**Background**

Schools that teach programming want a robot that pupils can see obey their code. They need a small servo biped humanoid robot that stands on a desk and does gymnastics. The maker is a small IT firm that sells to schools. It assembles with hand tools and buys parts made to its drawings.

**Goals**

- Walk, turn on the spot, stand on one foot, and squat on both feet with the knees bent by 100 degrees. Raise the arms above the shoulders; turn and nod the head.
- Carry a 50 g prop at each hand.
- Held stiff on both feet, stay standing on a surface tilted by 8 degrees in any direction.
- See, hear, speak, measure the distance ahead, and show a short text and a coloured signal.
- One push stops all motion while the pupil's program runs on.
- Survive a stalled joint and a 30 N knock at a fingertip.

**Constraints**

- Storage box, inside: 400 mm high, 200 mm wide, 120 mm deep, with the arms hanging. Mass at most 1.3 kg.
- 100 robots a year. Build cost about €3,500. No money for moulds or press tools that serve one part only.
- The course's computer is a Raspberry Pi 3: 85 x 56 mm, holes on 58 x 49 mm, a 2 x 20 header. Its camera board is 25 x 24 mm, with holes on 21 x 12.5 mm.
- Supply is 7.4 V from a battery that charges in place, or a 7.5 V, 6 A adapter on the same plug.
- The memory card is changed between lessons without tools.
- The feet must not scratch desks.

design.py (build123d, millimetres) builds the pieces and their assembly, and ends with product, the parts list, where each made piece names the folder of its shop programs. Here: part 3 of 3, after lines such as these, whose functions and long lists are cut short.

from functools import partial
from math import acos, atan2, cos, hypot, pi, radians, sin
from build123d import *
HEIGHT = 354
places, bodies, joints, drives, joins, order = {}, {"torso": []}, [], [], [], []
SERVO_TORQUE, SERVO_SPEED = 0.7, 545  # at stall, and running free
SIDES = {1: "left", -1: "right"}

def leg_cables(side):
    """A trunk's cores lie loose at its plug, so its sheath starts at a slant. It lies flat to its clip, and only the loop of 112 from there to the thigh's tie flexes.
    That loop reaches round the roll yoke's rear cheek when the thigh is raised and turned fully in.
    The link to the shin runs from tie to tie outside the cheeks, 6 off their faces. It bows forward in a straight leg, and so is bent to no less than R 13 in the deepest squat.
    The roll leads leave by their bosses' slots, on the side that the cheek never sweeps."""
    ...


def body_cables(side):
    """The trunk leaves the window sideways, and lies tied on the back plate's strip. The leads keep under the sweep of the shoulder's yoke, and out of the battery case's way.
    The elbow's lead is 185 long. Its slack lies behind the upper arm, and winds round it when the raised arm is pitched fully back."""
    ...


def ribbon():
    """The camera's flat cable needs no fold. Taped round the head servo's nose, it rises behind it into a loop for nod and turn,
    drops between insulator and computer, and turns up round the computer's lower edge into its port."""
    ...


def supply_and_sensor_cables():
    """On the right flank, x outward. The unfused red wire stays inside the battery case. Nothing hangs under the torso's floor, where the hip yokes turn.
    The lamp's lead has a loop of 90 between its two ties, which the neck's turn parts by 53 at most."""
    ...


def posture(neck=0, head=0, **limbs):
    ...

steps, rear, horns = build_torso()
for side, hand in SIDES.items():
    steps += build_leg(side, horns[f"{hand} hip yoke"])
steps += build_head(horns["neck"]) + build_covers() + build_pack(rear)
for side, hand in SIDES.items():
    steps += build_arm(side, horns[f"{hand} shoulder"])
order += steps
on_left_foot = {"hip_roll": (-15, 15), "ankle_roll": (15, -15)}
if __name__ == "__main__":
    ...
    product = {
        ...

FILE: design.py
        # Supply 7.4 V, 22.5 A with every servo stalled (1 A each) and the computer at its most: pack (30 C, 23 A) > 20 A blade fuse > 30 A plug > shield inlet J3.
        #   The 7.5 V, 6 A adapter goes on the same plug; it limits its own current, and is for slow moves.
        # Drives' rail, 20 A: Q1 and Q2 > four resettable 5 A fuses > J4 to J7 (three 3 A contacts a pole) > four grey eight-core trunks of 6 A, with the RS485 pair of U2 > hubs.
        #   Each servo has its own driver and potentiometer, and one lead to a 3 A port:
        #   thigh hubs: hip roll, hip pitch, link to the shin hub (3 A); shin hubs: knee, ankle pitch, ankle roll;
        #   torso hubs: shoulder pitch, shoulder roll, elbow, hip yaw, and neck yaw (left) or head pitch (right).
        # Stop: the red button SW1, in the back plate's window, clears latch U5, which opens Q1 and Q2. The drives stay dead until the computer, which runs on, arms them again.
        #   Q1 and Q2 close slowly, so that charging the servos' capacitors doesn't pull the computer's supply down.
        #   The main switch SW2 beside it turns off everything.
        # Rail 5 V, 3 A: inlet > 4 A fuse > Q4 > U1 > ideal diode > computer (by the header) with camera (ribbon) and microphone (USB); ranger (J12); amplifier and speaker (J9).
        #   U1 needs 5.5 V; at 22.5 A a half-charged pack (70 milliohm with its leads, estimated) still gives 5.8.
        # Rail 3.3 V, 0.6 A, from U4: transceiver, converter, accelerometer, latch, display (J10). The lamp hangs on three PWM pins (J11).
        # The three leads at the right flank end in unlike plugs: display JST SH of four poles, lamp JST SH of five, ranger JST GH of four
        # The servos report the rail's voltage, by which the computer warns of a low pack; the pack's own board reads its thermistor.
        # No plug takes a pull: the legs' trunks are clipped to the back plate and the body's are tied to it, as are the pack's wires. They lie lower than its four posts.
        "cables": [one for side in SIDES for one in leg_cables(side) + body_cables(side)] + supply_and_sensor_cables() + ribbon(),
        "order": order,
        "show": [
            {"move": posture(shoulder_roll=90, elbow=-20, head=-20), "seconds": 0.9},
            {"move": posture(shoulder_roll=-50, shoulder_pitch=85, elbow=40, hip_pitch=40, knee=80, ankle_pitch=40, head=20), "seconds": 1.1},
            {"move": posture(shoulder_roll=27, hip_yaw=(15, -15), neck=50), "seconds": 1},
            {"move": posture(shoulder_roll=(27, -30), neck=-50, **on_left_foot), "seconds": 1.1},
            {"move": posture(shoulder_roll=(27, -30), shoulder_pitch=(0, 30), hip_pitch=(0, 65), knee=(0, 70), **on_left_foot), "seconds": 0.8},
            {"move": posture(shoulder_roll=(27, -30), **on_left_foot), "seconds": 0.8},
            {"move": posture(), "seconds": 1},
        ],
        "spec": {"size": [None, None, HEIGHT], "grams": 1110, "volts": 7.4,
                 "loads": [{"joint": drive["joint"], "newton_metres": SERVO_TORQUE} for drive in drives]},
    }
